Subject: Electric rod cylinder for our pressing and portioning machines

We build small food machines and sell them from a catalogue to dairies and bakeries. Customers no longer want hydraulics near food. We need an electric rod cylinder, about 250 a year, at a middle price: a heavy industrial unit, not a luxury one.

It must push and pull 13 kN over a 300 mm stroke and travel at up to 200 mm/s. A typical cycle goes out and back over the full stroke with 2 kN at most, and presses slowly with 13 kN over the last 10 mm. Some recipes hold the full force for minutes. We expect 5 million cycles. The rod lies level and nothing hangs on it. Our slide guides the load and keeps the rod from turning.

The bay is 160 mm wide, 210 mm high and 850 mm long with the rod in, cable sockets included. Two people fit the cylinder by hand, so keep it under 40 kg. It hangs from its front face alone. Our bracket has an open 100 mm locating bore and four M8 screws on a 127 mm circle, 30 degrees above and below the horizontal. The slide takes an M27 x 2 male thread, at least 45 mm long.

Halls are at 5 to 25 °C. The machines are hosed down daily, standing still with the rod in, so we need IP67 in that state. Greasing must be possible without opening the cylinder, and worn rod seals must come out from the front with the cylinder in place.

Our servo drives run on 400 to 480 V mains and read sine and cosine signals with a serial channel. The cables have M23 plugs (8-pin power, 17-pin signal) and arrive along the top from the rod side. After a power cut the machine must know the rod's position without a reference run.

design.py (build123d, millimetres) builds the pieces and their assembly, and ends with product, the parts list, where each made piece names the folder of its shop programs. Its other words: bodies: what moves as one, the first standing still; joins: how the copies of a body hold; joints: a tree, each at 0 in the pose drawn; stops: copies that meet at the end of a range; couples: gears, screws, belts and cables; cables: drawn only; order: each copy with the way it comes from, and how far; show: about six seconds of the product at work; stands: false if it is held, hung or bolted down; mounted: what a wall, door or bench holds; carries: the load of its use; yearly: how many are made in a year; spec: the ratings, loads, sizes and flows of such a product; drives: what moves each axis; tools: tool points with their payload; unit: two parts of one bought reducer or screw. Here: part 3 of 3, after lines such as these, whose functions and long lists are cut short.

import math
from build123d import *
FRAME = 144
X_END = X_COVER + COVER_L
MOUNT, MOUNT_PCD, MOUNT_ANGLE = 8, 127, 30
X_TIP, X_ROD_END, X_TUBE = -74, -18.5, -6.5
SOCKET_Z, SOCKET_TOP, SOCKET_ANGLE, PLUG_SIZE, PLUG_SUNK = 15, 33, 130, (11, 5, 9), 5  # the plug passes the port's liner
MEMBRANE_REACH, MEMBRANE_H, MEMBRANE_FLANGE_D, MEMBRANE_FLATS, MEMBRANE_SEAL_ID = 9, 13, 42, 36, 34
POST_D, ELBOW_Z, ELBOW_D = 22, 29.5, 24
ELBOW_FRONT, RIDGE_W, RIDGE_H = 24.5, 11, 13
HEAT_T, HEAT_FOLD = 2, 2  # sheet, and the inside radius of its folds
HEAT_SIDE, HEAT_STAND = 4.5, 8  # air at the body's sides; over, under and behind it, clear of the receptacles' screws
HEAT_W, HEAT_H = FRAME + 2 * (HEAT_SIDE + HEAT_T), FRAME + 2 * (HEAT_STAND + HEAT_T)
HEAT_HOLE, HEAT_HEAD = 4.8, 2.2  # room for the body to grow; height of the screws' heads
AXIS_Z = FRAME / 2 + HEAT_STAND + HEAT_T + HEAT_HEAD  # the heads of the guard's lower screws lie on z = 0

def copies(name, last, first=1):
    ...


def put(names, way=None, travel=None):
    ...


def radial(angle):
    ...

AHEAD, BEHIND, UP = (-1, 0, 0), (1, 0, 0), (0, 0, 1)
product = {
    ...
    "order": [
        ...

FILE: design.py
        # The feedback receptacle comes with its leads and both plugs; the cover is held beside the block while they are plugged in
        {"group": "cover", "steps": [
            put("Rear cover-1"), put("Body seal-3", AHEAD, 20), put("Port liner-2", UP, 30), put("Connector seal-2", UP, 20), put(["Feedback connector-1", "Feedback insert-1"], UP, 30),
            put(copies("Connector screw", 8, 5), UP, 60), put("Vent seal-1", BEHIND, 20), put("Membrane vent-1", BEHIND, 20)]},
        put("Encoder plug-1", radial(SOCKET_ANGLE), 20),
        put("Thermal plug-1", BEHIND, 20),
        put("@cover", BEHIND, 70),
        put(copies("Sealing washer", 8, 5), BEHIND, 30),
        put(copies("Hexagon bolt", 8, 5), BEHIND, 90),
        put(copies("Heat guard pillar", 6), UP, 30),
        put(copies("Heat guard pillar", 12, 7), radial(-90), 30),
        put(copies("Heat guard pillar", 16, 13), BEHIND, 30),
        put("Left heat guard-1", radial(0), 130),
        put("Right heat guard-1", radial(180), 130),
        put("Rear heat guard-1", BEHIND, 30),
        put(copies("Heat guard screw", 6), UP, 30),
        put(copies("Heat guard screw", 12, 7), radial(-90), 30),
        put(copies("Heat guard screw", 16, 13), BEHIND, 30),
    ],
    "show": [{"move": {"rod": 300}, "seconds": 2.4}, {"move": {"rod": 210}, "seconds": 0.8}, {"move": {"rod": 300}, "seconds": 0.8}, {"move": {"rod": 0}, "seconds": 2.4}],
    "carries": [{"on": ["Rod end-1"], "newtons": 13100, "way": BEHIND}],
    "stands": False,
    "mounted": ["Front head-1"],
    "spec": {
        "size": [X_END + MEMBRANE_H - X_TIP, HEAT_W, FRAME + ELBOW_Z + RIDGE_H + HEAT_STAND + HEAT_T + HEAT_HEAD],
        "grams": 32000,
        "mates": [["Rod end-1", "M27x2"], ["Front head-1", f"PCD {MOUNT_PCD}"]],
        "loads": [{"on": "Rod end-1", "newtons": 13300, "way": AHEAD, "at": [X_TIP, 0, AXIS_Z]}],
        "volts": 460,
        "watts": 3100,
        "ip": 67,
    },
}
